We have a hire firm that lends farm kit by the day. They want a battery multirotor that broadcasts granular fertiliser and seed on ground too wet for a tractor. Plan on 200 a year. It has to carry 20 kg of compound fertiliser and stay up for 11 minutes with that on board. They refill from sacks between flights, so the filler needs to be at least 125 mm clear, and reachable with the batteries still in place. The flow must shut within a second at a headland.

It has to run on packs they already own: 12S, 44.4 V, 16 Ah, 217 x 150 x 80 mm, 4.25 kg each. Ready to fly but with no fertiliser, keep it under 35 kg so two people can lift it. Their launch mats are 2.7 m across and the blade tips must stay inside that. For the van it has to stand on its own feet in a space 1.25 m square and 0.9 m high. One person packs it down by hand, with no tools and nothing taken off to get lost. It lands in stubble, so leave 100 mm free under the spreading gear.

Hire customers aren't gentle. Someone will lean on the end of an arm when it's ready to fly, so allow 100 N downward there. They'll land it full on one corner, and it'll come back caked in fertiliser and get hosed down. We're a metal and plastics workshop, and we don't lay up carbon fibre, so leave that to suppliers.

# The design

**What has to leave the ground**

The first estimate is 28 kg ready to fly. Adding up every piece and wire gives 30.7 kg, so I size the lift for 50.7 kg with the hopper full, or 497 N.

Two packs hold 2 x 16 x 44.4 = 1,421 Wh. Four would add 8.5 kg and reach 39 kg, over the limit, so there are two, in parallel.

**Eight rotors inside a 2.7 m mat**

Eight rotors carry 62 N each. The chosen motor gives 74 N at its rated 2.7 N m and 110 N at its 4 N m peak. Six of the same would hover at about 78 N, even after saving two arms of 1.6 kg, which is above the rating.

The propellers are 760 mm across. Side by side without overlap, eight need a circle of radius 760 / (2 sin 22.5°) = 993 mm, which is 2.75 m over the tips. I put them at 815 mm and turn every second motor upside down. Neighbours then overlap in two planes 144 mm apart, and the span is 2,390 mm. The overlap costs some lift, which the first flights must measure.

**Arms longer than their pivots are high**

The pivots are 546 mm above the floor and the rotors 567 mm beyond them. An arm folded straight down would put its rotor's axis 21 mm into the ground. Legs 105 mm longer would lift the pods 35 mm clear, but the craft would stand 886 mm high, 14 mm under the limit, and tip more easily in stubble. Folding sideways fails too: the hinges are only 190 mm apart, so the first arm to swing would strike its neighbour, and one person can't move all eight together.

So each pivot stays level but is turned 35° in plan, and the arm swings down and aside. The pod's lowest edge ends at 546 - 567 cos 35° - 47 = 35 mm above the floor. The blades fold on friction hinges and lie back along the arm, so nothing comes off.

In flight, thrust closes the joint. At 110 N it presses socket against fork with 110 x 567 / 53 = 1.2 kN, and the latch carries none of it. A 100 N push down on the bumper, with the arm's own 16 N, loads the latch with (100 x 616 + 16 x 567) / 54 = 1,310 N. That is 93 MPa in its 3 mm pin and about 143 MPa in the lever's 10 x 7 mm neck. The hook has an 8° face, so its spring takes up wear.

Forks and sockets are 6061, sawn from extruded profiles, then milled. At 1,600 of each a year, the profile saves much of the cutting. The skewed pivot is cut on an angle plate. Arm tubes are 7075, 35 x 1 mm, and see 65 MPa at the socket's mouth under peak thrust.

**Motors that can be opened again**

Stator and magnets are bought; we turn the base, bell and shaft. Two sealed 6901 bearings sit 25 mm apart, and a circlip keeps the shaft, so a hire workshop can renew them. Hover asks 2.25 N m of the 2.7 N m rating.

The two clamp halves of each pod are die-cast A380, which gives fins, bosses and guard in one piece. Their ribs and walls are drafted for the tool. The speed controller lies in the tube's end, screwed against tube and finned cap, which take its heat.

**A frame of flat plates**

Two 3 mm phenolic laminate plates stand 48 mm apart, with the eight forks between them. An arm's 74 N m under that push becomes 1.5 kN in each plate, or 30 MPa under four M4 screws. Plates are routed, without tooling. Bent aluminium panels close the sides.

**Filling past the batteries**

The packs sit on top, where they lift out. A neck straight up through the frame would end beneath them, so the hopper's neck leans out between two arms to a 141 mm opening, 297 mm from the centre. The packs sit 50 mm the other way to balance it.

The hopper is rotomoulded polyethylene with a 3 mm wall. Two cross tubes run through pipes welded into it and carry it on the legs; four acetal stays steady its top.

**Metering and throwing**

The funnel slopes only 30°, to keep the craft low, so granules won't all run by themselves. A steel finger, turned at 60 rpm by a 1 N m worm gear motor, sweeps the outlet.

Below it an acetal shutter turns 90° over two chutes. Its servo drives it 2 to 1; at 170° a second it shuts in 0.53 s. Rated torque at the shutter is 1.6 N m, with 4.5 N m peak to shear a jammed granule.

A 200 mm disc with six vanes throws the granules. At 0.2 kg/s and 1,250 rpm it needs 0.2 x 131 x 0.1² = 0.26 N m; motor and 16:60 belt are rated at 0.45 N m. Its bearings are sealed 608s, because wash water can stand in the well above the upper one.

Throat and disc are moulded in glass-filled nylon for their drafted chutes and vanes. Two tools for 200 a year are hard to justify by number alone.

**Landing on one corner**

Legs and skids are 20 x 1.2 mm 7075 tube, joined by printed nylon tees; the craft stands on four rubber tips. If the full 500 N rests on the end of one skid, the tube sees 500 x 91 / 314 = 145 MPa. The skid runs on through its tee to the other leg, so the tee's branch takes only about a third of the 500 x 113 = 57 N m, or some 20 MPa of the 48 MPa or so that printed nylon bears. A real drop adds to that, and the legs and tees must be proved by dropping the full craft on one corner.

**Wires and water**

Each pack has 6 AWG leads and an anti-spark plug; pulling both plugs isolates the craft. A power board between the plates feeds the arms through 12 AWG pairs, with slack at each hinge. The spreader's cable runs down a leg to a sealed plug. Boards are varnished, speed controllers potted, and the base plate has drains.

**Assembly and service**

Forks, boards and panels go on the lower plate, then arms and motors, then the upper plate and battery tray. The spreader is built on the bench and lifted in from below, followed by legs and skids. Propellers and packs come last. A motor comes off with six clamp screws and its plug; the spreader comes off with the landing gear.

**Check against the brief**

- 20 kg payload: missed by volume; the lift is to be tested. Each rotor needs 62 N of its rated 74 N, before the loss from overlap. For volume I estimate 25 litres to the brim, short of 20 kg of urea. Compound fertiliser needs about 20, but heaps at some 30° from the neck and leaves the far side empty, so only about 14 go in as poured. Before release the hopper must be reshaped to take 20 litres as poured.
- 11 minutes: missed narrowly with fresh packs, and by more with aged ones. Hover draws 154 A, or 6,840 W, so 90% of fresh packs lasts 11.2 minutes. Overlap isn't in that sum. Each rotor shares some 9% of its disc with each neighbour, which by the usual formula for overlapping rotors adds about 5% to the power and leaves 10.7 minutes. Aged packs will give less. A third pack would bring the craft to 34.95 kg before its leads and a wider tray, so I need the buyer's answer before release: may it weigh a little over 35 kg with a third pack, or fly for less time on two?
- Their own packs: two fit the tray; the buyer must still tell us their plugs and current rating, as each gives 77 A in hover.
- Carbon fibre: met, only the bought blades use it.
- Under 35 kg: met, 30.7 kg.
- 2.7 m open: met, 2.39 m.
- Folded space: met, about 1,115 mm square and 781 mm high.
- Packing by hand: met for one person without tools, with every part staying on, but missed for rough hands: the stop in the joint won't survive an arm dropped from level. Only their own weight holds the arms folded, so the ride in the van is to be tested.
- Filler: missed. The opening is 141 mm and can be reached with the packs in place, but the leaning neck behind it narrows to about 77 mm across its slope, which will slow the pouring. Before release it must be widened to 125 mm clear throughout, and its room beside the folded arms worked out.
- Shut within a second: 0.53 s by the servo's speed; to be tested in fertiliser.
- 100 mm clearance: met, 110 mm under the disc's screw.
- 100 N on an open arm: to be tested. By hand sums the pin sees 93 MPa of 120 in shear, the tube 222 of 500 at its key hole and the lever 143 of 240, but the hook's 1.6 mm inner corner is still to be worked out.
- Corner landing: to be tested by a drop with the hopper full.
- Fertiliser and hosing: to be tested. The motors are open and rely on varnish and drain holes. Forks, sockets and latches are bare aluminium and must be anodised.
- 200 a year: feasible by these processes; tooling not costed, which must come before release.

The weakest spot is the stop of a folded arm. A 100 N shove on the pod puts 100 x 464 / 9.5 = 4.9 kN on it, and it won't survive arms dropped from level. They must be let down by hand, and the hire firm has to be told. Some will be dropped all the same, and a cracked joint could fail in flight. Before release the arms must be stopped in a way that spares the joint when one is dropped from level, and that must be proved by dropping them. The model printed below has none of these changes yet: it still has two packs, the narrow filler neck, the hopper that fills only in part, the bare aluminium joints and the arm stops that load the joint. Spreading width is also unproven until field trials.

design.py (build123d, millimetres) builds the pieces and their assembly, and ends with product, the parts list, where each made piece names the folder of its shop programs. Its other words: bodies: what moves as one, the first standing still; joins: how the copies of a body hold; joints: a tree, each at 0 in the pose drawn; stops: copies that meet at the end of a range; couples: gears, screws, belts and cables; springs: their two ends; order: each copy with the way it comes from, and how far; show: about six seconds of the product at work; carries: the load of its use; yearly: how many are made in a year; spec: the ratings, loads, sizes and flows of such a product; drives: what moves each axis; tools: tool points with their payload; balances: it walks, flies, swims or balances; harnesses: wires and cables with their ends, holds and runs, cut to length. Part 1 of 4:

FILE: design.py
"""Eight-rotor farm drone with a 20 kg granule spreader."""

import contextlib
import math

from build123d import *


# Airframe
ROTOR_R = 815
ARM_Z = 576
ARM_ANGLES = [22.5 + 45 * k for k in range(8)]  # the first, third, fifth and seventh carry their motor upright
BLADE_ANGLES = [0, 43, 105, 91, 176, 111, 30, 31]
PLATE_T = 3
PLATE_GAP = 48
FLOOR_Z = ARM_Z - PLATE_GAP / 2
ROOF_Z = ARM_Z + PLATE_GAP / 2
KEEL_Z = FLOOR_Z - PLATE_T
DECK_Z = ROOF_Z + PLATE_T
LOBE_R, LOBE_W = 231.5, 54
SCALLOP_R = 200
WINDOW_R, WINDOW_L, WINDOW_W, WINDOW_CORNER, WINDOW_SPREAD = 155, 36, 28, 4, 9
LINER_D, LINER_BORE, LINER_T = 354, 269, 0.5  # film that shuts the windows from inside
TIE_R, TIE_PITCH, TIE_D = 132, 14, 4.5  # holes for the arm leads' ties
HATCH_D = 180  # under the tray: boards and arm plugs come out through it
HATCH_GASKET_W, HATCH_GASKET_T = 9, 4  # squeezed by a quarter
PILLARS = [(x, y) for x in (-88, 88) for y in (-88, 88)] + [(-45, 176), (45, 176)]
PANEL_R, PANEL_T, PANEL_H, PANEL_BEND = 194, 1, 47.8, 20
CLEAR = {3: 3.4, 4: 4.5, 5: 5.5, 6: 6.6}
PITCH = {3: 0.5, 4: 0.7, 5: 0.8, 6: 1.0}
PILOT = 2.8  # for 3.5 mm thread-forming screws
DRAFT, CAST_DRAFT = 1, 1.5
PRESS = 0.01  # interference of the bearings' rings
HOT_PRESS = 0.018  # in a motor's aluminium base: it lasts to 85 C, and the rings are set with retaining compound

# Folding joint, measured from the middle of its stop face
HINGE_R = 250
FOLD, FOLD_SKEW = 90, 35  # the pivot lies level but askew: the arm swings down and aside, and stays clear of the ground
FORK_L, FORK_W, FORK_HEAD = 49, 44, 18
FORK_WAY = (36, 32, 6)  # cable way: width, height, corner
FORK_LOW, FORK_HIGH, FORK_CREST, FORK_SHOULDER, FORK_CHIN = -40, 29, 20, 12, 6
FORK_HOLES = [(x, y) for x in (-42, -25) for y in (-15.5, 15.5)]
PANEL_SCREW_X = -25
PIVOT_X, PIVOT_Z, PIVOT_D = -2, -30, 6
KNUCKLE = Pos(PIVOT_X, 0) * Rot(0, 0, -FOLD_SKEW)  # its y runs along the pivot
KNUCKLE_W, KNUCKLE_ROOM, KNUCKLE_TOP = 22, 7.5, -20
CHEEKS_W, CHEEK_R, CHEEK_REACH = 36, 7, 14.5  # the outer cheek reaches past the stop face, under the socket
TONGUE_W, TONGUE_R, TONGUE_BACK, TONGUE_FRONT = 19.8, 6.5, -13.5, 10
HEEL_X, LAND_W, LAND_H = 5, 10, 1.2  # the fold ends where the tongue's heel meets a land at the back of its slot
KEEL_W, KEEL_LOW = 24, PIVOT_Z - KNUCKLE_ROOM
BUSH_D = 8
SOCKET_D, SOCKET_L, SOCKET_BORE, SOCKET_SEAT = 40, 46, 32, 4
CATCH_L, CATCH_W, CATCH_Z = 12, 18, 26
SPINE_Z = 20.3
PINCH_X, PINCH_Z, PINCH_LUG = (21, 40), -24, 9  # the first lug leaves a cutter's room before the tongue
SLIT_W, SLIT_SAW, SLIT_X, SLIT_Z = 1.5, 50, 31, -34
KEY_X = 33  # a screw through socket and tube sets the rotor's axis upright
LATCH_X, LATCH_Z, LATCH_T, LATCH_LIFT, LATCH_PIN = -4.5, 24, 10, 20, 3
LATCH_BORE = LATCH_PIN + 0.05
LATCH_SLOT, LATCH_FLOOR, LATCH_SLOT_END = 10.5, 19, -23
SPRING_X, SPRING_LOW, SPRING_HIGH, SPRING_D, SPRING_WIRE, SPRING_POCKET = -12.4, 17.2, 29.5, 6, 0.9, 6.4
LATCH_BELLY, LATCH_TAIL, HOOK_LOW, HOOK_HIGH = 27.5, -17, 22.6, 28.6
HOOK_WEDGE, HOOK_PLAY, HOOK_TAKE_UP = 8, 0.05, 0.8  # the hook locks itself even when oiled, and has room to sink as it wears
ARM_D, ARM_WALL, WRAP_T = 35, 1, 0.5
ARM_SEAT, WRAP_D = ARM_D + 0.1, ARM_D + 2 * WRAP_T
CLIP_D, CLIP_GROOVE = 5, 0.75  # DIN 6799 5

# Motor pod, measured from where the motor's axis meets the tube's
POD_BACK, POD_NOSE, POD_W, POD_WALL, POD_SPLIT = -40, 44, 41, 2.5, 0.4
POD_RIBS = (-20, 0, 20)
POD_SCREWS = [(x, y) for x in (-30, -7, 16) for y in (-22, 22)]
POD_BOSS, POD_THREAD, CAP_BOSS_H, CAP_H = 8, 10, 13, 20.5
FIN_T, FIN_Y, FIN_STEP, KEEL_FIN_Y, KEEL_FIN_H = 2, 25.5, 8, 8, 2
POD_FINS = [x + side * FIN_STEP for x, y in POD_SCREWS if y > 0 for side in (-1, 1)]
TUBE_END, PEG_D, PEG_HOLE = 22, 5, 5.2
ARM_L = ROTOR_R + TUBE_END - HINGE_R - SOCKET_SEAT
WRAP_L = ROTOR_R + POD_BACK - HINGE_R - SOCKET_L - 2
MOUNT_D, MOUNT_Z, MOUNT_TOP = 52, 19, 22
GUARD_D, GUARD_WALL, GUARD_X, GUARD_TOP, BUMPER_W, BUMPER_T = 94, 2.4, 30, 36, 22, 2
LEAD_X, LEAD_SLOT, LEAD_LIP = 33, (22, 11), 1.5  # the phase leads rise to the motor here
DRAIN_AT, DRAIN_D = (28, 0), 3
ESC_X, ESC_L, ESC_TOP, ESC_PLUG_Z, ESC_SCREWS, ESC_THREAD = -55, 60, 8, -4, [(-32, 0), (-4, 0)], 6
BASE_D, BASE_T, BASE_H, BASE_PCD = 48, 6, 34, 38
STATOR_D, STATOR_H, STATOR_BORE, STATOR_Z, COIL_END = 76, 25, 30, 29, 2.5
BEARING_6901 = (12, 24, 6)  # clearance C3, as both rings are tight: journal k5, seat N7
MOTOR_JOURNAL, MOTOR_SEAT = BEARING_6901[0] + PRESS / 2, BEARING_6901[1] - HOT_PRESS
MOTOR_BEARINGS_Z = (25, 50)
BELL_D, BELL_Z, BELL_TOP, BELL_HUB, YOKE_BORE = 86, 56, 66, 34, 82
BELL_VENT_R, BELL_VENT_D, BELL_VENTS = 28, 12, 8
BELL_WEB, BELL_SLOT_DEPTH = 7, 2  # slots from the vents to the rim fling the cooling air out
CIRCLIP_D, CIRCLIP_GROOVE = 11.5, 1.1  # DIN 471 12 x 1
COLLAR_D, COLLAR_H, SHAFT_LOW, SHAFT_TOP = 15, 2, 22.6, 77
PROP_R, PROP_T, PROP_PILOT, PROP_PCD = 380, 4.4, 10, 23
ROOT_X, ROOT_R, ROOT_PLAY, ROOT_BOLT = 26, 14, 0.2, 6  # each blade folds on a bolt between the cheeks of its hub
PROP_CHEEK_T, ROOT_WASHER_D, ROOT_WASHER_T = 3.5, 26, 0.5  # two friction washers keep it where it is set
PROP_HUB_H = PROP_T + 2 * (ROOT_WASHER_T + PROP_CHEEK_T)
STOWED = 90  # the hub is turned across its arm, and both blades are laid back along it
BLADE_SWING = STOWED + round(math.degrees(ROOT_PLAY / (BELL_HUB / 2)), 1)
PROP_PITCH = 250  # 30 x 10 inch propeller
# Blade stations: radius, leading edge, trailing edge, thickness, share of the full pitch
BLADE = [(44, 13.5, -13.5, 4.3, 0), (52, 15, -16.5, 4.4, 0.15), (63, 18.5, -24, 4.4, 0.48), (75, 22, -31, 4.5, 0.78), (110, 26, -40, 4.5, 1), (155, 26, -41, 4.3, 1),
         (205, 24, -38, 4, 1), (255, 21, -34, 3.6, 1), (300, 18, -30, 3.1, 1), (335, 15, -26, 2.7, 1), (360, 11, -22, 2.3, 1), (374, 6, -18, 2, 1), (PROP_R, 0, -13, 1.7, 1)]
BLADE_EDGE = 0.9

# Landing gear
LEG_D, LEG_WALL = 20, 1.2
SKID_X, SKID_Z, SKID_L = 257, 15, 504
FOOT_Y = 139
SPLAY_X, SPLAY_Y = 9, 2
CROSS_Z = 290
TIP_D, TIP_L, TIP_END, TIP_HOLE, TIP_BORE = 30, 94, 5, 11, 19.2
TEE_WALL, TEE_SLIT, TEE_EAR, TEE_EAR_H, TEE_PAD_H = 3, 1.2, 14.5, 5.5, 15
TEE_PIN, TEE_PIN_L = 4, 26  # ISO 8752, through tee and leg; it carries the hopper
TEE_BUTT, CROSS_BUTT = 12.5, 13.5  # from the run's axis to the end of the branch tube
FOOT_TEE = dict(lean=SPLAY_Y, run=44, branch=47, ears=19, bolt=36, butt=TEE_BUTT)
CROSS_TEE = dict(lean=SPLAY_X, run=38, branch=40, ears=31, bolt=20, butt=CROSS_BUTT, pinned=True)
LEG_SOCKET_D, LEG_SOCKET_L, LEG_SEAT, LEG_BOLTS = 25, 53, 18, (27, 44)
LEG_BORE, WASHER_T = LEG_D + 0.25, 1.6
POST_D, POST_WALL = 12, 2.5
STAY_R, STAY_ANGLE, STAY_LEAN, STAY_D, STAY_L, STAY_HOLE = 188, 36.5, 6, 16, 122, 19
SLEEVE_D, SLEEVE_WALL, SLEEVE_TOP, SLEEVE_L, SLEEVE_MITRE = 25, 5, 49, 84, 35

# Hopper, heights above its outlet face
OUTLET_Z, OUTLET_D, OUTLET_FLANGE, OUTLET_PCD = 215, 100, 146, 128
HOPPER_WALL, RIVET_HOLE, RIVET_HEAD, OUTLET_GASKET_T = 3, 6, 1, 1.2
TUNNEL_D, TUNNEL_WALL = 25, 2.3  # PE pipe 25 x 2.3, welded through the hopper round each cross tube
TUNNEL_Z = CROSS_Z - OUTLET_Z - (TUNNEL_D - LEG_D) / 2 + TUNNEL_WALL
FUNNEL_SLOPE = 30
# Belly above the funnel: radius, height, depth of the four creases
BELLY = [(196, 71.5, 3), (206, 85, 7), (213, 107, 10), (217, 135, 11), (212, 165, 11), (196, 191, 10), (170, 209, 8), (135, 221, 4), (95, 228, 0), (55, 231, 0), (20, 232, 0)]
CREASE_W = 13
# Filler neck: height, front, back, half width
NECK = [(160, -170, -66, 59), (190, -201, -88, 60), (225, -237, -120, 61), (260, -275, -153, 62), (295, -320, -187, 65), (322, -354, -209, 71), (343, -370, -219.5, 74.5), (365, -372.5, -221.5, 75.5)]
NECK_BLEND = 10
MOUTH_Y, MOUTH_D, MOUTH_LOW, NECK_TOP, MOUTH_TOP, MOUTH_PITCH = -297, 152, 360, 375, 387, 5
NECK_BORE, RING_BORE, RING_SPIGOT, RING_H = MOUTH_D - 2 * HOPPER_WALL, 141, 5, MOUTH_TOP - NECK_TOP  # the threaded ring, from PE pipe 160 x 9.5
LID_D, LID_H, LID_T, GASKET_T = 162, 16, 2.5, 1.5
GASKET_Z = LID_H - LID_T - GASKET_T
LID_Z = MOUTH_TOP - 0.2 * GASKET_T - GASKET_Z  # the gasket is squeezed by a fifth
THREAD_ROOT, THREAD_H, THREAD_W, THREAD_PLAY, THREAD_START, THREAD_END = 150, 2.5, 2.8, 1, 1.8, 9  # heights from the cap's edge
THREAD_CREST = THREAD_ROOT + 2 * THREAD_H
LID_BORE, LID_GROOVE = THREAD_ROOT + THREAD_PLAY, THREAD_CREST + THREAD_PLAY

# Spreader
SHROUD_Z, SHROUD_T, SHROUD_MOUTH_R, SHROUD_WAIST_R, SHROUD_EAR_R, SHROUD_FLARE = 147, 2, 139, 160, 200, 60
SHROUD_LIP_R, SHROUD_TAB_R, SHROUD_SCREW_R, EAR_HOLE = 135, 129, 191, 5
LEAD_ANGLE, LEAD_R, LEAD_HOLE, LEAD_D = 135, 181, 10, 5.4  # where the spreader's lead passes lower plate and shroud
BASE_PLATE_D = 272
BED_Z = SHROUD_Z + PLATE_T
DISC_Z, DISC_D, DISC_T, DISC_RECESS, VANES, VANE_H, VANE_T = 112, 200, 3, 2, 6, 24, 2.6
SPREADER_TURN = 60  # of chutes and drives about the disc's axis: so turned, the two fans leave across the flight line
BEARING_608 = (8, 22, 7)  # sealed on both sides: wash water stands on the upper one
DISC_JOURNAL, DISC_SEAT = BEARING_608[0] + PRESS / 2, BEARING_608[1] - PRESS
PRESS_NUT_HOLE = 4.2
SPINDLE_D, SPINDLE_L, SPINDLE_FLANGE, SPINDLE_FLANGE_T, SPINDLE_PCD = 27, 24, 44, 5, 36
DISC_SHAFT_L, DISC_SHAFT_HOLE, DISC_COLLAR_Z, DISC_COLLAR_D = 50.6, 12, 22.4, 10.5
SHAFT_FLAT, HUB_FLAT_L, PULLEY_FLAT_L = 3.5, 6.5, 15
HUB_D, HUB_T, HUB_PILOT, HUB_PILOT_L, HUB_FLOOR, HUB_BORE = 27, 5.4, 14, 2.95, 1.55, 8.03
HUB_Z, DISC_WASHER_D, DISC_WASHER_T = DISC_Z + DISC_RECESS + DISC_T, 20, 1.25
DOG_D, DOG_H, DOG_PCD = 3.4, 3, 20.5  # three pegs of the disc stand in the hub
CHUTE_Y, CHUTE_R, CHUTE_ANGLE, CHUTE_WALL, CHUTE_H = 24, 46.5, 80, 2, 52.7
THROAT_FLOOR, THROAT_RIM, THROAT_BOSS, THROAT_BOSS_H, THROAT_FOOT_R, FOOT_PILOT = 3.5, 5.8, 15.5, 4.7, 55, 12
GATE_BEVEL = 3.5  # the ports' edges lift a granule back into the hopper as they shut
GATE_SEAL_W, GATE_SEAL_T = 4.5, 2  # felt between flange and gate, squeezed by 0.3
GEAR_MODULE, GATE_TEETH, PINION_TEETH, GEAR_T, BACKLASH = 1, 112, 56, 4, 0.15
GATE_BORE, PINION_BORE = THROAT_BOSS + 0.5, 6.2
HORN_D, HORN_PCD, HORN_HOLE = 20, 14, 3.1  # 25-tooth servo disc, four M3
SERVO_Y = GEAR_MODULE * (GATE_TEETH + PINION_TEETH) / 2
SERVO_TURN, SERVO_DROP, SERVO_MID = -30, 13.5, -10.1
SERVO_HOLES = [(SERVO_MID + x, y) for x in (-24.75, 24.75) for y in (-5, 5)]  # standard servo, 49.5 x 10
WORM_PILOT, WORM_RECESS, WORM_HOLES = 13.4, 1.2, [(x, y) for x in (-13, 35) for y in (-15, 15)]
FLANGE_T = 2
O_RING_SEAT, O_RING_DEPTH = 10.4, 3.2  # O-ring 8 x 1.5, squeezed by a fifth
STIRRER_D, STIRRER_H, STIRRER_BORE, STIRRER_BORE_L, STIRRER_SCREW_Z, FINGER_Z = 18, 23, 8.1, 7, 3.2, 18
FINGER_D, FINGER_START, FINGER_RUN, FINGER_BEND, FINGER_RISE, FINGER_TIP = 6, -8, 70, 12, FUNNEL_SLOPE, 48  # it sweeps the ledge and the funnel's foot
BELT_SPAN, BELT_PITCH, BELT_W, MOTOR_TEETH, DISC_TEETH = 101, 2, 6, 16, 60
BRIDGE_H, BRIDGE_L, BRIDGE_W, BRIDGE_T, BRIDGE_PCD, BRIDGE_BORE = 20, 66, 46, 2, 32, 18
BRIDGE_HOLES = [(x, y) for x in (-14, 14) for y in (-27, 27)]

# Packs and electrics
TRAY_L, TRAY_W, TRAY_H, TRAY_LIP, TRAY_T, TRAY_BEND, TRAY_RELIEF = 221, 306.6, 82, 20, 1.2, 1.5, 0.5
TRAY_Y, TRAY_LIFT = 50, 3  # set back, the packs balance the filled neck; the tray clears the forks' screws
TRAY_Z = DECK_Z + TRAY_LIFT
TRAY_HOLES = [(x, y - TRAY_Y) for x, y in PILLARS]
STRAP_X, STRAP_W, STRAP_T, STRAP_SLOT_Z = 52, 50, 1, TRAY_H - 15
STRAP_SLOT = (STRAP_W + 6, 4)
PAD_L, PAD_W, PAD_T, PAD_Y = 160, 112, 5, 66
PACK_L, PACK_W, PACK_H = 217, 150, 80
SIDE_PAD_L, SIDE_PAD_H, SIDE_PAD_T, SIDE_PAD_Z = 210, 50, 3, 35  # squeezed by three tenths
PACK_Z = TRAY_Z + TRAY_T + PAD_T
MAST_D, MAST_L, MAST_FOOT_H, MAST_SEAT, MAST_HEAD_H, PUCK_D, PUCK_H = 8, 150, 26, 8, 20, 68, 12
MAST_BORE = MAST_D + 0.1
GROMMET_AT, GROMMET_BORE = (176, 38), 3.3  # for the satellite lead
LAMP_AT = (-18, 6)  # across and up from the middle of its panel
AERIALS_AT = ((-10, 13), (-23, 10))
# The boards
BOARD_LIFT = 8
POWER_R, POWER_T, POWER_TONGUE, POWER_TONGUE_W = 85, 2, 160, 64
INLET_X, INLET_Y, INLET_Z, INLET_HOLE, INLET_BORE = -143, 15, 8, 19, 14.5  # the pack tails' pads, and their grommets in the left panel
INLET_PITCH, INLET_PAD_HOLE = 14, 5.4
INLET_PADS = [(INLET_X, side * INLET_Y + half * INLET_PITCH / 2) for side in (-1, 1) for half in (-1, 1)]
POWER_HOLES = [(x, y) for x in (-58, 58) for y in (-58, 58)] + [(82, 0), (0, 82), (0, -82), (-155, 0)]
PILOT_BOARD, BOARD_T, DAMPER_H, HOOD_H = 60, 1.6, 15, 9
DAMPERS = [(x, y) for x in (-25, 25) for y in (-25, 25)]
SPREADER_BOARD, SPREADER_BOARD_Y = (96, 52), -92
SPREADER_HOLES = [(x, y) for x in (-43, 43) for y in (-21, 21)]
FEED_ANGLE, FEED_R, SPREADER_PEG, SOCKET_PEG = 143, 61, (-43, 8.5), 3  # pegs of the two Micro-Fit sockets
RADIO_SIZE = (56, 38, 22)
RADIO_Y, RADIO_HOLES = -150, [(0, -10), (0, 10)]
CAMERA_HOLES, CAMERA_WAY = [(-25, 0), (25, 0)], 12
PACK_VOLTS, HOVER_AMPS, PHASE_AMPS = 44.4, 19, 26  # amps of one rotor with a full hopper
# Nets of the sockets, from pin 1
SUPPLY_PINS = ["+5V", "+5V_RADIO", "+5V_CAMERA", "CURRENT", "VOLTAGE", "GND", "GND", "GND"]
OUTPUT_PINS = [f"PWM{k}" for k in range(1, 9)] + ["GATE", "DISC", "GND"]
RADIO_PINS = ["+5V_RADIO", "RADIO_TX", "RADIO_RX", "SBUS", "VIDEO", "GND", "GND"]
SATELLITE_PINS = ["+5V_PUCK", "GPS_TX", "GPS_RX", "SCL", "SDA", "GND"]
LAMP_PINS, CAMERA_PINS = ["+5V_LAMP", "LAMP"], ["+5V_CAMERA", "VIDEO", "GND"]
SPREADER_PINS, DISC_PINS = ["VBAT", "GND", "GATE", "DISC"], ["VBAT", "GND", "SPEED", "TACHO"]
SERVO_PINS, STIRRER_PINS = ["GND", "+5V", "SERVO"], ["+12V", "STIR"]

UP = (Align.CENTER, Align.CENTER, Align.MIN)
DOWN = (Align.CENTER, Align.CENTER, Align.MAX)
FLIP = Rot(180, 0, 0)


def tan(degrees):
    return math.tan(math.radians(degrees))


def swung(x, y, degrees):
    c, s = math.cos(math.radians(degrees)), math.sin(math.radians(degrees))
    return x * c - y * s, x * s + y * c


def ring(radius, count, start=0):
    return [swung(radius, 0, start + 360 * k / count) for k in range(count)]


def outline(points, plane=Plane.XY):
    """A face through corners (u, v) or (u, v, radius)."""
    if sum(a[0] * b[1] - a[1] * b[0] for a, b in zip(points, points[1:] + points[:1])) < 0:
        points = points[::-1]
    corners = []
    for before, here, after in zip(points[-1:] + points[:-1], points, points[1:] + points[:1]):
        p = Vector(here[:2])
        a, b = (Vector(before[:2]) - p).normalized(), (Vector(after[:2]) - p).normalized()
        radius, half = here[2] if len(here) > 2 else 0, math.radians(a.get_angle(b)) / 2
        reach = radius / math.tan(half)
        corners.append((p + a * reach, p + (a + b).normalized() * (radius / math.sin(half) - radius), p + b * reach) if radius else (p,))
    edges = []
    for corner, following in zip(corners, corners[1:] + corners[:1]):
        if len(corner) == 3:
            edges.append(Edge.make_three_point_arc(*corner))
        if (following[0] - corner[-1]).length > 1e-6:
            edges.append(Edge.make_line(corner[-1], following[0]))
    return plane * Face(Wire(edges))


def turned(profile, mode=Mode.ADD):
    """Revolves (radius, z) corners about z."""
    revolve(outline(profile, Plane.XZ), Axis.Z, mode=mode)


def holes(points, d, depth, plane=Plane.XY):
    """Holes that go into the work behind the plane."""
    with Locations(*[plane.location * Pos(*p) for p in points]):
        Cylinder(d / 2, depth, align=DOWN, mode=Mode.SUBTRACT)


def drafted(points, d, low, high, mode=Mode.ADD, angle=DRAFT):
    """Round bosses or cored holes, d across at the height low, that widen toward the height high."""
    with Locations(*[Pos(*p, low) * (FLIP if high < low else Pos()) for p in points]):
        Cone(d / 2, d / 2 + abs(high - low) * tan(angle), abs(high - low), align=UP, mode=mode)


def level(z):
    return Plane.XY.offset(z)


def tube(d, wall, length):
    with BuildPart() as piece:
        turned([(d / 2 - wall, 0), (d / 2, 0), (d / 2, length), (d / 2 - wall, length)])
    return piece.part


def leg_point(z, sx=1, sy=1):
    return Vector(sx * (SKID_X - (z - SKID_Z) * tan(SPLAY_X)), sy * (FOOT_Y - (z - SKID_Z) * tan(SPLAY_Y)), z)


def funnel(radius):
    """Height of the hopper's funnel above the outlet."""
    return (radius - OUTLET_FLANGE / 2) * tan(FUNNEL_SLOPE)


LEG_SPAN = (leg_point(KEEL_Z) - leg_point(SKID_Z)).length
LEG_LEAN = (leg_point(KEEL_Z) - leg_point(SKID_Z)).get_angle(Vector(0, 0, 1))
LEG_L = LEG_SPAN - LEG_SEAT - TEE_BUTT
CROSS_Y = leg_point(CROSS_Z).Y
CROSS_L = 2 * (leg_point(CROSS_Z).X - CROSS_BUTT)
TUNNEL_L = 2 * math.floor(leg_point(CROSS_Z).X - CROSS_TEE["branch"])
CORNERS = [(1, 1), (-1, 1), (-1, -1), (1, -1)]
LEG_TOPS = [(leg_point(KEEL_Z, *c).X, leg_point(KEEL_Z, *c).Y) for c in CORNERS]
STAY_ANGLES = [STAY_ANGLE, 180 - STAY_ANGLE, 180 + STAY_ANGLE, 360 - STAY_ANGLE]
STAY_TOPS = [swung(STAY_R, 0, a) for a in STAY_ANGLES]
BASE_SCREWS, PROP_SCREWS, SPINDLE_SCREWS, SHROUD_TABS = (ring(r, 4, 45) for r in (BASE_PCD / 2, PROP_PCD / 2, SPINDLE_PCD / 2, SHROUD_TAB_R))
OUTLET_BOLTS = ring(OUTLET_PCD / 2, 6, 30)
SERVO_SPOT = Rot(0, 0, SERVO_TURN) * Pos(0, SERVO_Y)
SERVO_POSTS = [swung(x, SERVO_Y + y, SERVO_TURN) for x, y in SERVO_HOLES]
FEED_PEG = swung(FEED_R, 0, FEED_ANGLE)
THROAT_FEET = [swung(THROAT_FOOT_R, 0, a) for a in (60, 120, 240, 300)]


# ---------------------------------------------------------------- centre frame


def plate_outline():
    """Eight lobes with scallops between them; the four diagonal scallops have an ear for a leg."""
    tip = swung(LOBE_R, LOBE_W / 2, -22.5)
    root = -tip[1] - (tip[0] - SCALLOP_R) * tan(22.5)
    plain = [(*tip, 3), (SCALLOP_R, -root, 32), (SCALLOP_R, root, 32), (tip[0], -tip[1], 3)]
    eared = [plain[0], (210, -root - 10 * tan(22.5), 5), (223, -35, 13), (SCALLOP_R, -8, 40), *plain[2:]]
    mirrored = [(x, -y, r) for x, y, r in eared[::-1]]
    return outline([(*swung(x, y, 45 * k), r) for k in range(8) for x, y, r in (plain, eared, plain, mirrored)[k % 4]])


def frame_plate():
    with BuildPart() as plate:
        extrude(plate_outline(), PLATE_T)
        holes([swung(HINGE_R + x, y, a) for a in ARM_ANGLES for x, y in FORK_HOLES], CLEAR[4], PLATE_T, level(PLATE_T))
        holes(LEG_TOPS, CLEAR[6], PLATE_T, level(PLATE_T))
        holes(PILLARS, CLEAR[3], PLATE_T, level(PLATE_T))
    return plate.part


def make_lower_plate():
    with BuildPart() as plate:
        add(frame_plate())
        with BuildSketch():
            for side in (-1, 1):
                with PolarLocations(WINDOW_R, 8, side * WINDOW_SPREAD):
                    RectangleRounded(WINDOW_L, WINDOW_W, WINDOW_CORNER)
        extrude(amount=PLATE_T, mode=Mode.SUBTRACT)
        holes(STAY_TOPS, CLEAR[5], PLATE_T, level(PLATE_T))
        holes([swung(LEAD_R, 0, LEAD_ANGLE)], LEAD_HOLE, PLATE_T, level(PLATE_T))
        holes([swung(TIE_R, side * TIE_PITCH / 2, a) for a in ARM_ANGLES for side in (-1, 1)], TIE_D, PLATE_T, level(PLATE_T))
        holes(POWER_HOLES + DAMPERS + [(x, RADIO_Y + y) for x, y in RADIO_HOLES], CLEAR[3], PLATE_T, level(PLATE_T))
    return plate.part


def make_window_liner():
    with BuildPart() as liner:
        add(tube(LINER_D, (LINER_D - LINER_BORE) / 2, LINER_T))
        holes([swung(LEAD_R, 0, LEAD_ANGLE)], LEAD_HOLE + 6, LINER_T, level(LINER_T))
        holes(POWER_HOLES[-1:], 8, LINER_T, level(LINER_T))
        holes([(x, RADIO_Y + y) for x, y in RADIO_HOLES], CLEAR[4], LINER_T, level(LINER_T))
    return liner.part


def make_hatch_gasket():
    return tube(HATCH_D + 2 * HATCH_GASKET_W, HATCH_GASKET_W, HATCH_GASKET_T)


def make_upper_plate():
    with BuildPart() as plate:
        add(frame_plate())
        holes([(0, 0)], HATCH_D, PLATE_T, level(PLATE_T))
        holes([GROMMET_AT], LEAD_HOLE, PLATE_T, level(PLATE_T))
    return plate.part


def panel_line(inset):
    """Wing tip and corner of a side panel's face, inset outward from the one that lies on the forks; origin in the panel's middle."""
    x, y = swung(LOBE_R, -FORK_W / 2 - inset, 22.5)
    return (x - PANEL_R, y), (inset, y - (x - PANEL_R - inset) * tan(22.5))


def make_side_panel():
    (tip, corner), (outer_tip, outer_corner) = panel_line(0), panel_line(PANEL_T)
    half = [(*corner, PANEL_BEND + PANEL_T), tip, outer_tip, (*outer_corner, PANEL_BEND)]
    with BuildPart() as panel:
        extrude(outline(half + [(p[0], -p[1], *p[2:]) for p in half[::-1]]), PANEL_H / 2, both=True)
        for side in (-1, 1):
            with Locations(Pos(-PANEL_R, 0) * Rot(0, 0, side * 22.5) * Pos(HINGE_R + PANEL_SCREW_X, -side * FORK_W / 2) * Rot(90, 0, 0)):
                Hole(CLEAR[3] / 2, 2 * PANEL_T)
    return panel.part


PANEL_OPENINGS = {
    "lamp": [Pos(*LAMP_AT) * Circle(8.1)],
    "aerial": [Pos(*p) * Circle(3.2) for p in AERIALS_AT],
    "inlet": [Pos(side * INLET_Y, INLET_Z) * Circle(INLET_HOLE / 2) for side in (-1, 1)],
    "camera": [Circle(CAMERA_WAY / 2)] + [Pos(*p) * Circle(CLEAR[3] / 2) for p in CAMERA_HOLES],
}


def pierced_panel(kind):
    with BuildPart() as panel:
        add(make_side_panel())
        with BuildSketch(Plane.YZ):
            add(PANEL_OPENINGS[kind])
        extrude(amount=PANEL_T, mode=Mode.SUBTRACT)
    return panel.part


def make_lamp_panel():
    return pierced_panel("lamp")


def make_aerial_panel():
    return pierced_panel("aerial")


def make_inlet_panel():
    return pierced_panel("inlet")


def make_camera_panel():
    return pierced_panel("camera")


def make_battery_tray():
    t, r, x, y = TRAY_T, TRAY_BEND, TRAY_L / 2, TRAY_W / 2
    trough = lambda w, left, right: [(-w, left), (-w, 0, r + t), (w, 0, r + t), (w, right), (w - t, right), (w - t, t, r), (t - w, t, r), (t - w, left)]
    with BuildPart() as tray:
        extrude(outline(trough(x, TRAY_LIP, TRAY_H), Plane.XZ), y - r - t - TRAY_RELIEF, both=True)
        extrude(outline(trough(y, TRAY_H, TRAY_H), Plane.YZ), x - r - t - TRAY_RELIEF, both=True)
        with BuildSketch(Plane.XZ):
            with Locations((-STRAP_X, STRAP_SLOT_Z), (STRAP_X, STRAP_SLOT_Z)):
                SlotOverall(*STRAP_SLOT)
        extrude(amount=y, both=True, mode=Mode.SUBTRACT)
        holes(TRAY_HOLES, CLEAR[3], t, level(t))
    return tray.part


def foam_pad(length, width, thickness):
    with BuildPart() as pad:
        with BuildSketch():
            RectangleRounded(length, width, 6)
        extrude(amount=thickness)
    return pad.part


def make_battery_pad():
    return foam_pad(PAD_L, PAD_W, PAD_T)


def make_side_pad():
    return foam_pad(SIDE_PAD_L, SIDE_PAD_H, SIDE_PAD_T)


MAST_FOOT = [(0, 0), (8, 0), (8, 6), (6, 12), (6, MAST_FOOT_H), (0, MAST_FOOT_H)]
MAST_HEAD = [(0, 0), (5.5, 0), (5.5, 9), (8, 15), (17, 18), (17, MAST_HEAD_H), (0, MAST_HEAD_H)]


def make_mast_foot():
    with BuildPart() as foot:
        turned(MAST_FOOT)
        holes([(0, 0)], 4, MAST_SEAT, level(MAST_SEAT))
        holes([(0, 0)], MAST_BORE, MAST_FOOT_H - MAST_SEAT, level(MAST_FOOT_H))
    return foot.part


def make_mast():
    with BuildPart() as mast:
        Cylinder(MAST_D / 2, MAST_L, align=UP)
    return mast.part


def make_mast_head():
    with BuildPart() as head:
        turned(MAST_HEAD)
        holes([(0, 0)], MAST_BORE, MAST_HEAD_H - MAST_SEAT, -Plane.XY)
    return head.part


# ---------------------------------------------------------------- folding joint and arm


def fork_section():
    w, c, h = FORK_W / 2, FORK_CREST / 2, PLATE_GAP / 2
    with BuildSketch() as section:
        add(outline([(-w, FORK_LOW, 1), (w, FORK_LOW, 1), (w, h, 1), (c, h), (c, FORK_HIGH, 1), (-c, FORK_HIGH, 1), (-c, h), (-w, h, 1)]))
        RectangleRounded(*FORK_WAY, mode=Mode.SUBTRACT)
    return section.sketch


def fork_shoulder(side):
    w, top = FORK_W / 2, PLATE_GAP / 2 + 0.5
    return outline([(side * w, 0), (side * w, top, FORK_SHOULDER), (side * (w - FORK_SHOULDER), top), (side * (w + 1), top + 1), (side * (w + 1), 0)], Plane.YZ)


def fork_chin():
    return outline([(0, FORK_LOW + 10), (0, FORK_LOW, FORK_CHIN), (-10, FORK_LOW), (1, FORK_LOW - 1)], Plane.XZ)


def knuckle_level(z):
    return Plane(KNUCKLE * Pos(0, 0, z))


def knuckle_side(y):
    """The plane square to the pivot, y along it, that faces the inner cheek."""
    return Plane(KNUCKLE * Pos(0, y, PIVOT_Z) * Plane.XZ.location)


def knuckle_slot():
    """Its corners are set back, so that the tongue lands on the flat between them."""
    w, corner = KNUCKLE_W / 2, -KNUCKLE_ROOM - LAND_H
    half = [(CHEEKS_W / 2, w), (corner, w, 3.2), (corner, LAND_W / 2 + LAND_H, 3.2), (-KNUCKLE_ROOM, LAND_W / 2)]
    return outline(half + [(p[0], -p[1], *p[2:]) for p in half[::-1]], knuckle_level(KNUCKLE_TOP))


def outer_cheek():
    low = FORK_LOW - PIVOT_Z
    return outline([(-CHEEK_REACH, CHEEK_R), (CHEEK_R, CHEEK_R, CHEEK_R), (CHEEK_R, low, -low), (-CHEEK_REACH, low)], knuckle_side(KNUCKLE_W / 2))


def latch_slot():
    w = LATCH_SLOT / 2
    return outline([(6, w), (LATCH_SLOT_END, w, 4.2), (LATCH_SLOT_END, -w, 4.2), (6, -w)], level(LATCH_FLOOR))


def make_root_fork():
    w, h = FORK_W / 2, PLATE_GAP / 2
    with BuildPart() as fork:
        extrude(Plane.YZ * fork_section(), CHEEK_REACH)
        extrude(outer_cheek(), -KNUCKLE_W, mode=Mode.INTERSECT)
        extrude(Plane.YZ * fork_section(), -FORK_L)
        with Locations((-FORK_HEAD - 20, 0, h + 10), (-FORK_HEAD - 20, 0, -h - 10)):  # seats of the two plates
            Box(40, FORK_W, 20, mode=Mode.SUBTRACT)
        for side in (-1, 1):  # rounded shoulders of the head
            extrude(fork_shoulder(side), -FORK_HEAD, mode=Mode.SUBTRACT)
        extrude(Pos(0, -CHEEK_R) * fork_chin(), w, dir=(0, -1, 0), mode=Mode.SUBTRACT)
        extrude(knuckle_slot(), FORK_LOW - KNUCKLE_TOP, mode=Mode.SUBTRACT)
        with Locations(KNUCKLE * Pos(0, CHEEKS_W, PIVOT_Z + CHEEK_R), KNUCKLE * Pos(0, -CHEEKS_W, -h)):  # faces for the pin's head and its clip
            Box(FORK_W, CHEEKS_W, h, align=DOWN, mode=Mode.SUBTRACT)
        extrude(latch_slot(), FORK_HIGH - LATCH_FLOOR, mode=Mode.SUBTRACT)
        holes([(SPRING_X, 0)], SPRING_POCKET, LATCH_FLOOR - SPRING_LOW, level(LATCH_FLOOR))
        holes(FORK_HOLES, 4, PLATE_GAP, level(h))
        flank = Plane.XZ.offset(w)
        holes([(0, 0)], PIVOT_D, CHEEKS_W, knuckle_side(-CHEEKS_W / 2))
        holes([(LATCH_X, LATCH_Z)], LATCH_PIN - 0.02, FORK_W, flank)
        holes([(PANEL_SCREW_X, 0)], 3, FORK_W, flank)
    return fork.part


def socket_section():
    with BuildSketch() as section:
        Circle(SOCKET_D / 2)
        Rectangle(CATCH_W, CATCH_Z, align=(Align.CENTER, Align.MIN))
        Rectangle(KEEL_W, -KEEL_LOW, align=(Align.CENTER, Align.MAX))
        Circle(SOCKET_BORE / 2, mode=Mode.SUBTRACT)
    return section.sketch


def wedge(z):
    """The sloping face that catch and hook share, at the height z."""
    return CATCH_L + (CATCH_Z - z) * tan(HOOK_WEDGE)


def socket_flank():
    """The socket from the side: tongue, two pinch lugs, and the catch."""
    lug, low = PINCH_LUG / 2, PINCH_Z - PINCH_LUG / 2
    keel = [(TONGUE_BACK, PIVOT_Z + TONGUE_R), (TONGUE_BACK, KEEL_LOW), (TONGUE_FRONT, KEEL_LOW, 2), (TONGUE_FRONT, -SPINE_Z, 3.2)]
    for x in PINCH_X:
        keel += [(x - lug, -SPINE_Z, 3.2), (x - lug, low, 3), (x + lug, low, 3), (x + lug, -SPINE_Z, 3.2)]
    back = [(SOCKET_L + 8, -SPINE_Z), (SOCKET_L + 8, SPINE_Z), (wedge(SPINE_Z), SPINE_Z, 3.2), (wedge(CATCH_Z + 1), CATCH_Z + 1), (0, CATCH_Z + 1), (0, PIVOT_Z + TONGUE_R)]
    return outline(keel + back, Plane.XZ)


def tongue_relief():
    """The room beside the tongue for the fork's outer cheek, as far as the first pinch lug."""
    flank = lambda x: (x, TONGUE_W / 2 / math.cos(math.radians(FOLD_SKEW)) - (x - PIVOT_X) * tan(FOLD_SKEW))
    lug = PINCH_X[0] - PINCH_LUG / 2
    return outline([flank(TONGUE_BACK), (*flank(lug), 3.2), (lug, flank(TONGUE_BACK)[1])], level(-SPINE_Z))


def tongue_heel():
    """What comes off behind and under the tongue, so that it turns in its slot."""
    r, room = TONGUE_R, KNUCKLE_ROOM
    return outline([(-r, room), (-r, -r, r), (HEEL_X - 2, -r, 3.2), (HEEL_X + 2, r - 2 * room), (-KEEL_W, r - 2 * room), (-KEEL_W, room)], knuckle_side(0))


def make_arm_socket():
    with BuildPart() as socket:
        extrude(Plane.YZ * socket_section(), SOCKET_L, both=True)
        extrude(socket_flank(), SOCKET_D, both=True, mode=Mode.INTERSECT)
        extrude(tongue_relief(), KEEL_LOW, mode=Mode.SUBTRACT)
        with Locations(KNUCKLE * Pos(0, -TONGUE_W, -SPINE_Z)):
            Box(KEEL_W, TONGUE_W, -KEEL_LOW, align=DOWN, mode=Mode.SUBTRACT)
        extrude(tongue_heel(), KNUCKLE_W / 2, both=True, mode=Mode.SUBTRACT)
        holes([(0, 0)], ARM_SEAT, SOCKET_L - SOCKET_SEAT, Plane.YZ.offset(SOCKET_L))
        with BuildSketch(Plane.XZ):
            SlotCenterPoint((SOCKET_L, SLIT_Z), (SLIT_X, SLIT_Z), SLIT_SAW)
        extrude(amount=SLIT_W / 2, both=True, mode=Mode.SUBTRACT)
        holes([(0, 0)], BUSH_D, TONGUE_W, knuckle_side(-TONGUE_W / 2))
        flank = Plane.XZ.offset(KEEL_W / 2)
        holes([(x, PINCH_Z) for x in PINCH_X], 4, KEEL_W, flank)
        holes([(x, PINCH_Z) for x in PINCH_X], CLEAR[4], KEEL_W / 2, flank)
        holes([(KEY_X, 0)], 4, SPINE_Z, level(SPINE_Z))
    return socket.part


def latch_outline(stock=0):
    """Its spring wedges it behind the catch, or seats its toe on the slot's floor while the arm is folded; the hook's back slopes so that the rising arm lifts it."""
    drop = LATCH_Z - LATCH_FLOOR
    heel = swung(-3, -drop, -LATCH_LIFT)
    belly, toe = CATCH_Z + HOOK_TAKE_UP, LATCH_FLOOR + 0.15
    hook = [(wedge(HOOK_HIGH) + HOOK_PLAY - stock, HOOK_HIGH, 1.6), (wedge(HOOK_LOW) + HOOK_PLAY - stock, HOOK_LOW), (15.5, HOOK_LOW, 1)]
    return outline([(LATCH_TAIL, LATCH_BELLY), (-9.1, LATCH_BELLY, 0.5), (LATCH_X + heel[0], LATCH_Z + heel[1]), (-3, toe), (-2, toe), (-0.5, LATCH_Z), (-0.5, belly, 0.5),
                    (6, belly, 1), (8, HOOK_HIGH, 2), *hook, (22, 29, 6), (34, 31, 20), (45, 34, 1.5), (44.5, 38, 1.5), (11, 36.3, 30), (-7, 32, 30), (LATCH_TAIL, 31.5, 2)])


def make_latch_lever():
    with BuildPart() as lever:
        extrude(Plane.XZ * latch_outline(), LATCH_T / 2, both=True)
        holes([(LATCH_X, LATCH_Z)], LATCH_BORE, LATCH_T, Plane.XZ.offset(LATCH_T / 2))
        holes([(SPRING_X, 0)], SPRING_POCKET, SPRING_HIGH - LATCH_BELLY, level(SPRING_HIGH))
    return lever.part


def make_latch_spring():
    return tube(SPRING_D, SPRING_WIRE, SPRING_HIGH - SPRING_LOW)


PIN_D, PIN_HEAD, PIN_HEAD_H, PIN_L, PIN_GROOVE = PIVOT_D - 0.04, 10, 1.5, CHEEKS_W + 3, CHEEKS_W + 0.4


def make_pivot_pin():
    r = PIN_D / 2
    with BuildPart() as pin:
        turned([(0, -PIN_HEAD_H), (PIN_HEAD / 2, -PIN_HEAD_H), (PIN_HEAD / 2, 0), (r, 0), (r, PIN_GROOVE), (CLIP_D / 2, PIN_GROOVE), (CLIP_D / 2, PIN_GROOVE + CLIP_GROOVE),
                (r, PIN_GROOVE + CLIP_GROOVE), (r, PIN_L - 0.5), (r - 0.5, PIN_L), (0, PIN_L)])
    return pin.part


PEG_AT, KEY_AT = ARM_L - TUBE_END + POD_RIBS[0], KEY_X - SOCKET_SEAT
ESC_SCREWS_AT = [ARM_L - TUBE_END + x for x, _ in ESC_SCREWS]
KEY_HOLE = 4.1


def make_arm_tube():
    with BuildPart() as arm:
        add(tube(ARM_D, ARM_WALL, ARM_L))
        holes([(0, PEG_AT)], PEG_HOLE, 3, Plane.YZ.offset(ARM_D / 2))
        holes([(0, KEY_AT)], KEY_HOLE, ARM_D, Plane.YZ.offset(ARM_D / 2))  # through both walls, for either way up; the lower one drains
        holes([(0, z) for z in ESC_SCREWS_AT], CLEAR[3], ARM_D / 2, Plane.YZ)
    return arm.part


def make_arm_wrap():
    return tube(WRAP_D, WRAP_T, WRAP_L)


# ---------------------------------------------------------------- motor pod


def pod_plan(z, inset):
    w = POD_W / 2 - inset
    return outline([(POD_BACK + min(inset, POD_WALL + inset / 20), -w), (POD_NOSE - inset, -w, w - 2), (POD_NOSE - inset, w, w - 2), (POD_BACK + min(inset, POD_WALL + inset / 20), w)], level(z))


def cross_rib(x, half_length, tip, root):
    """A rib across the pod, drafted from its root to its tip."""
    lean = abs(root - tip) * tan(CAST_DRAFT)
    return Solid.make_loft([outline([(x + u, v) for u, v in rectangle_corners(FIN_T + 2 * grow, 2 * (half_length + grow))], level(z)).outer_wire() for z, grow in ((tip, 0), (root, lean))])


def pod_pockets(plans, ribs, tip, root):
    """The cored room in a clamp half, less the ribs that seat on the tube."""
    with BuildPart() as room:
        loft([pod_plan(*p) for p in plans], ruled=True)
        add([cross_rib(x, POD_W, tip, root) for x in ribs], mode=Mode.SUBTRACT)
    return room.part


def motor_guard():
    """The shield on the motor's outer side, with its bumper and the shelf that carries it."""
    r, w, lean = GUARD_D / 2, BUMPER_W / 2, (GUARD_TOP - MOUNT_TOP) * tan(CAST_DRAFT)
    end = math.sqrt(r**2 - GUARD_X**2)
    with BuildPart() as guard:
        turned([(r - GUARD_WALL, MOUNT_TOP), (r, MOUNT_TOP), (r - lean, GUARD_TOP), (r - GUARD_WALL + lean, GUARD_TOP)])
        extrude(outline([(GUARD_X, MOUNT_TOP), (GUARD_D, MOUNT_TOP), (GUARD_D, GUARD_TOP), (GUARD_X + 2, GUARD_TOP)], Plane.XZ), r, both=True, mode=Mode.INTERSECT)
        loft([outline([(r - 2.6, d - w), (r + BUMPER_T - d, d - w, 2), (r + BUMPER_T - d, w - d, 2), (r - 2.6, w - d), (r - 1, 0)], level(z)) for z, d in ((MOUNT_Z, 0), (MOUNT_TOP, 0), (GUARD_TOP, lean))], ruled=True)
        with BuildSketch(level(MOUNT_Z)):
            add(outline([(10, -POD_W / 2), (GUARD_X, -end), (GUARD_D, -end), (GUARD_D, end), (GUARD_X, end), (10, POD_W / 2)]))
            Circle(r, mode=Mode.INTERSECT)
            with Locations((GUARD_X, -26), (GUARD_X, 26)):  # cooling air
                Circle(3.5, mode=Mode.SUBTRACT)
        extrude(amount=MOUNT_TOP - MOUNT_Z)
    return guard.part

def holder_casting():
    lean, pilot = MOUNT_Z * tan(CAST_DRAFT), MOTOR_SEAT / 2 - 0.1
    with BuildPart() as holder:
        loft([pod_plan(POD_SPLIT, 0), pod_plan(MOUNT_TOP, -lean)], ruled=True)
        drafted(POD_SCREWS, POD_BOSS, POD_SPLIT, MOUNT_TOP, angle=CAST_DRAFT)
        add([cross_rib(x, FIN_Y, POD_SPLIT, MOUNT_TOP) for x in POD_FINS])
        turned([(0, MOUNT_Z), (MOUNT_D / 2, MOUNT_Z), (MOUNT_D / 2, MOUNT_TOP), (0, MOUNT_TOP)])
        add(motor_guard())
        turned([(pilot - 1.8, MOUNT_TOP), (pilot, MOUNT_TOP), (pilot - 0.05, MOUNT_TOP + 1.5), (pilot - 1.7, MOUNT_TOP + 1.5)])  # centres the motor
        add(pod_pockets([(0, POD_WALL - lean), (MOUNT_Z, POD_WALL + lean / 2)], POD_RIBS, 0, MOUNT_Z), mode=Mode.SUBTRACT)
        holes([(0, 0)], ARM_D, 80, Plane.YZ.offset(TUBE_END + 1))
        drafted([(POD_RIBS[0], 0)], PEG_D, ARM_D / 2 - 2, MOUNT_Z)  # clocks the pod on the tube
        holes(BASE_SCREWS, CLEAR[4], MOUNT_TOP - MOUNT_Z, level(MOUNT_TOP))
        with BuildSketch(level(MOUNT_TOP)):  # a lip keeps rain out of the leads' slot
            with Locations((LEAD_X, 0)):
                SlotOverall(*(size + 2 * LEAD_LIP for size in LEAD_SLOT), rotation=90)
        extrude(amount=LEAD_LIP)
        with BuildSketch(level(MOUNT_Z)):
            with Locations((LEAD_X, 0)):
                SlotOverall(*LEAD_SLOT, rotation=90)
        extrude(amount=MOUNT_TOP + LEAD_LIP - MOUNT_Z, taper=2 * CAST_DRAFT, mode=Mode.SUBTRACT)
    return holder.part


def make_motor_holder():
    with BuildPart() as holder:
        add(holder_casting())
        holes(POD_SCREWS, 3, POD_THREAD, level(POD_SPLIT + POD_THREAD))
    return holder.part


def cap_pocket():
    """The room for the phase plug in the cap's nose; behind it the whole seat bears on the tube and takes the controller's heat."""
    with BuildPart() as room:
        loft([pod_plan(0, POD_WALL - 0.5), pod_plan(-CAP_BOSS_H + 1, POD_WALL + 0.2), pod_plan(POD_WALL - CAP_H, 10)], ruled=True)
        split(bisect_by=Plane(Pos(TUBE_END - 1, 0) * Rot(0, 90 - 2 * CAST_DRAFT, 0)))
    return room.part


def make_holder_cap():
    with BuildPart() as cap:
        loft([pod_plan(-POD_SPLIT, 0), pod_plan(-CAP_BOSS_H, CAP_BOSS_H * tan(CAST_DRAFT)), pod_plan(-CAP_H, 9)], ruled=True)
        drafted(POD_SCREWS, POD_BOSS - 0.6, -CAP_BOSS_H, -POD_SPLIT, angle=CAST_DRAFT)
        add([cross_rib(x, FIN_Y - 0.5, -CAP_H, -POD_SPLIT) for x in POD_FINS])
        for side in (-1, 1):  # the fins follow the cap's bevel
            extrude(outline([(side * (FIN_Y + 1), -CAP_BOSS_H), (side * (FIN_Y - 9), -CAP_H), (side * (FIN_Y + 1), -CAP_H)], Plane.YZ), POD_NOSE, both=True, mode=Mode.SUBTRACT)
        with BuildSketch(level(-CAP_H)):
            with Locations((-4, -KEEL_FIN_Y), (-4, KEEL_FIN_Y)):
                SlotOverall(62, FIN_T + 0.5)
        extrude(amount=-KEEL_FIN_H)
        drafted(POD_SCREWS, 6.6, -CAP_BOSS_H, -CAP_H, Mode.SUBTRACT, CAST_DRAFT)
        add(cap_pocket(), mode=Mode.SUBTRACT)
        holes([(0, 0)], ARM_D, 80, Plane.YZ.offset(TUBE_END + 1))
        drafted(POD_SCREWS, CLEAR[3], -CAP_BOSS_H, 0, Mode.SUBTRACT, CAST_DRAFT)
        drafted(ESC_SCREWS, CLEAR[3], -CAP_H, -CAP_BOSS_H, Mode.SUBTRACT, 2 * CAST_DRAFT)
        drafted([DRAIN_AT], DRAIN_D, -CAP_H, -CAP_BOSS_H, Mode.SUBTRACT, 2 * CAST_DRAFT)
    return cap.part


BASE_SEATS = [z - MOUNT_TOP for z in MOTOR_BEARINGS_Z]
BASE_OUTSIDE = [(BASE_D / 2, 0), (BASE_D / 2, BASE_T), (16, BASE_T), (16, STATOR_Z - MOUNT_TOP), (STATOR_BORE / 2 - 0.02, STATOR_Z - MOUNT_TOP), (STATOR_BORE / 2 - 0.02, BASE_H - 0.6), (STATOR_BORE / 2 - 0.6, BASE_H)]
BASE_WAIST = 21.5


def make_motor_base():
    r, waist, low, high = MOTOR_SEAT / 2, BASE_WAIST / 2, BASE_SEATS[0] + BEARING_6901[2], BASE_SEATS[1]
    with BuildPart() as base:
        turned(BASE_OUTSIDE + [(r + 0.4, BASE_H), (r, BASE_H - 0.4), (r, high), (waist, high), (waist, low), (r, low), (r, 0.4), (r + 0.4, 0)])
        holes(BASE_SCREWS, 4, BASE_T, level(BASE_T))
    return base.part


BELL_H = BELL_TOP - BELL_Z
BELL_UNDER = [(7.7, 0), (7.7, 1.5), (YOKE_BORE / 2 - 0.42, 1.5), (YOKE_BORE / 2 - 0.02, 1.9), (YOKE_BORE / 2 - 0.02, 4), (BELL_D / 2, 4)]
BELL_OVER = [(BELL_D / 2, BELL_WEB - 1), (BELL_D / 2 - 1, BELL_WEB), (BELL_HUB / 2, BELL_WEB), (BELL_HUB / 2, BELL_H)]


def make_motor_bell():
    r = BEARING_6901[0] / 2
    with BuildPart() as bell:
        turned([(r, 0)] + BELL_UNDER + BELL_OVER + [(r, BELL_H)])
        holes([(0, 0)], COLLAR_D + 0.5, COLLAR_H + 0.2, level(BELL_H))
        holes(PROP_SCREWS, 3, BELL_H, level(BELL_H))
        holes(ring(BELL_VENT_R, BELL_VENTS), BELL_VENT_D, BELL_H, level(BELL_H))
        with BuildSketch(level(BELL_WEB)):
            with PolarLocations(BELL_D / 2, BELL_VENTS):
                SlotCenterToCenter(BELL_D - 2 * BELL_VENT_R, BELL_VENT_D)
        extrude(amount=-BELL_SLOT_DEPTH, mode=Mode.SUBTRACT)
    return bell.part


COLLAR_Z = BELL_TOP - COLLAR_H - 0.2 - SHAFT_LOW
SHAFT_L = SHAFT_TOP - SHAFT_LOW
SHAFT_GROOVE = MOTOR_BEARINGS_Z[0] - SHAFT_LOW  # upper wall of the DIN 471 12 x 1 groove
JOURNAL_L, BELL_SEAT = BELL_Z - SHAFT_LOW, 12.04
SHAFT_JOURNAL = [(5.6, 0), (MOTOR_JOURNAL / 2, 0.4), (MOTOR_JOURNAL / 2, JOURNAL_L), (BELL_SEAT / 2, JOURNAL_L + 0.5), (BELL_SEAT / 2, COLLAR_Z), (COLLAR_D / 2, COLLAR_Z)]
SHAFT_NOSE = [(COLLAR_D / 2, COLLAR_Z + COLLAR_H), (PROP_PILOT / 2 - 0.05, COLLAR_Z + COLLAR_H), (PROP_PILOT / 2 - 0.05, SHAFT_L - 1), (PROP_PILOT / 2 - 1, SHAFT_L)]


def make_motor_shaft():
    with BuildPart() as shaft:
        turned([(0, 0)] + SHAFT_JOURNAL + SHAFT_NOSE + [(0, SHAFT_L)])
        turned([(CIRCLIP_D / 2, SHAFT_GROOVE - CIRCLIP_GROOVE), (7, SHAFT_GROOVE - CIRCLIP_GROOVE), (7, SHAFT_GROOVE), (CIRCLIP_D / 2, SHAFT_GROOVE)], Mode.SUBTRACT)
    return shaft.part


def blade_chords():
    """Leading edge, trailing edge and thickness at each station of a blade that lifts when it turns anticlockwise."""
    slope = lambda radius, share: share * PROP_PITCH / (2 * math.pi * radius)
    return [(Vector(x, lead, lead * slope(x, share)), Vector(x, trail, trail * slope(x, share)), thick) for x, lead, trail, thick, share in BLADE]


def aerofoil(lead, trail, thick):
    form = [(0, 0), (0.04, 0.42), (0.13, 0.8), (0.3, 1), (0.5, 0.9), (0.75, 0.52), (1, 0)]
    camber = min(max((lead.X - BLADE[0][0]) / 120, 0), 0.55)
    skin = lambda side: [lead + (trail - lead) * u + Vector(0, 0, side * BLADE_EDGE / 2 + (camber + side / 2) * (thick - BLADE_EDGE) * h) for u, h in form]
    upper, lower, steps = skin(1), skin(-1), [u**0.7 for u, _ in form]
    return Wire([Edge.make_spline(upper, parameters=steps), Edge.make_line(upper[-1], lower[-1]), Edge.make_spline(lower, parameters=steps), Edge.make_line(lower[0], upper[0])])


def make_lower_propeller_blade():
    neck = BLADE[0][0]
    with BuildPart() as blade:
        extrude(outline([(neck, -ROOT_R), (neck, ROOT_R), (ROOT_X - ROOT_R, ROOT_R, ROOT_R), (ROOT_X - ROOT_R, -ROOT_R, ROOT_R)]), PROP_T / 2, both=True)
        holes([(ROOT_X, 0)], ROOT_BOLT + 0.05, PROP_T, level(PROP_T / 2))
        add(Solid.make_loft([aerofoil(*chord) for chord in blade_chords()]))
    return blade.part


def make_upper_propeller_blade():
    with BuildPart() as blade:
        add(make_lower_propeller_blade())
        mirror(about=Plane.XZ, mode=Mode.REPLACE)
    return blade.part


def make_propeller_hub():
    bolts = ring(ROOT_X, 2)
    with BuildPart() as hub:
        with BuildSketch(Plane.XY, level(PROP_HUB_H - PROP_CHEEK_T)):
            SlotOverall(2 * (ROOT_X + ROOT_R), BELL_HUB)
        extrude(amount=PROP_CHEEK_T)
        Box(2 * (ROOT_X - ROOT_R - ROOT_PLAY), BELL_HUB, PROP_HUB_H, align=UP)
        with Locations(*bolts):
            Cylinder(ROOT_BOLT / 2, PROP_HUB_H, align=UP)
            with Locations((0, 0, PROP_CHEEK_T), (0, 0, (PROP_HUB_H + PROP_T) / 2)):
                Cylinder(ROOT_WASHER_D / 2, ROOT_WASHER_T, align=UP)
        with BuildSketch(level(PROP_HUB_H)):  # heads of the two bolts
            with Locations(*bolts):
                Circle(5)
                RegularPolygon(2, 6, major_radius=False, mode=Mode.SUBTRACT)
        extrude(amount=3)
        holes([(0, 0)], PROP_PILOT, PROP_HUB_H, level(PROP_HUB_H))
        holes(PROP_SCREWS, CLEAR[3], PROP_HUB_H, level(PROP_HUB_H))
    return hub.part


# ---------------------------------------------------------------- landing gear

LEG_FOOT_BOLT = LEG_SPAN - LEG_SEAT - FOOT_TEE["bolt"]
LEG_PIN = (leg_point(KEEL_Z) - leg_point(CROSS_Z)).length - LEG_SEAT
LEG_TWIST = math.degrees(math.atan(tan(SPLAY_Y) / tan(SPLAY_X) / math.cos(math.radians(LEG_LEAN))))  # from the leg's lean to the cross tube


def make_leg():
    with BuildPart() as leg:  # z runs down from its top
        add(tube(LEG_D, LEG_WALL, LEG_L))
        holes([(0, z - LEG_SEAT) for z in LEG_BOLTS], CLEAR[3], LEG_D, Plane.XZ.offset(LEG_D / 2))
        holes([(0, LEG_PIN)], TEE_PIN, LEG_D, Plane.XZ.offset(LEG_D / 2))
        holes([(0, LEG_FOOT_BOLT)], CLEAR[3], LEG_D, Plane.YZ.offset(LEG_D / 2))
    return leg.part


def make_skid():
    return tube(LEG_D, LEG_WALL, SKID_L)


CROSS_BOLTS = [CROSS_TEE["bolt"] - CROSS_BUTT, CROSS_L - CROSS_TEE["bolt"] + CROSS_BUTT]


def make_cross_tube():
    with BuildPart() as piece:
        add(tube(LEG_D, LEG_WALL, CROSS_L))
        holes([(0, z) for z in CROSS_BOLTS], CLEAR[3], LEG_D, Plane.XZ.offset(LEG_D / 2))
    return piece.part


def leg_socket(hand):
    """z runs down the leg from the middle of the sloping face that lies on the lower plate."""
    r, seat = LEG_SOCKET_D / 2, Plane(Rot(0, -LEG_LEAN, 0))
    with BuildPart() as socket:
        turned([(0, -3), (r, -3), (r, LEG_SOCKET_L - 0.6), (r - 0.6, LEG_SOCKET_L), (LEG_BORE / 2 + 0.5, LEG_SOCKET_L), (LEG_BORE / 2, LEG_SOCKET_L - 0.5), (LEG_BORE / 2, LEG_SEAT), (0, LEG_SEAT)])
        split(bisect_by=seat)
        holes([(0, 0)], 6, LEG_SEAT + 2, -seat)
        holes([(0, z) for z in LEG_BOLTS], CLEAR[3], 2 * r, Plane(Rot(0, 0, -hand * LEG_TWIST) * Plane.XZ.offset(r).location))
    return socket.part


def make_leg_socket_a():
    return leg_socket(1)


def make_leg_socket_b():
    return leg_socket(-1)


def make_frame_post():
    return tube(POST_D, POST_WALL, PLATE_GAP)


def tee_bolts(lean, ears, bolt, **_):
    return [swung(side * TEE_EAR, ears, lean) for side in (-1, 1)], swung(0, bolt, lean)
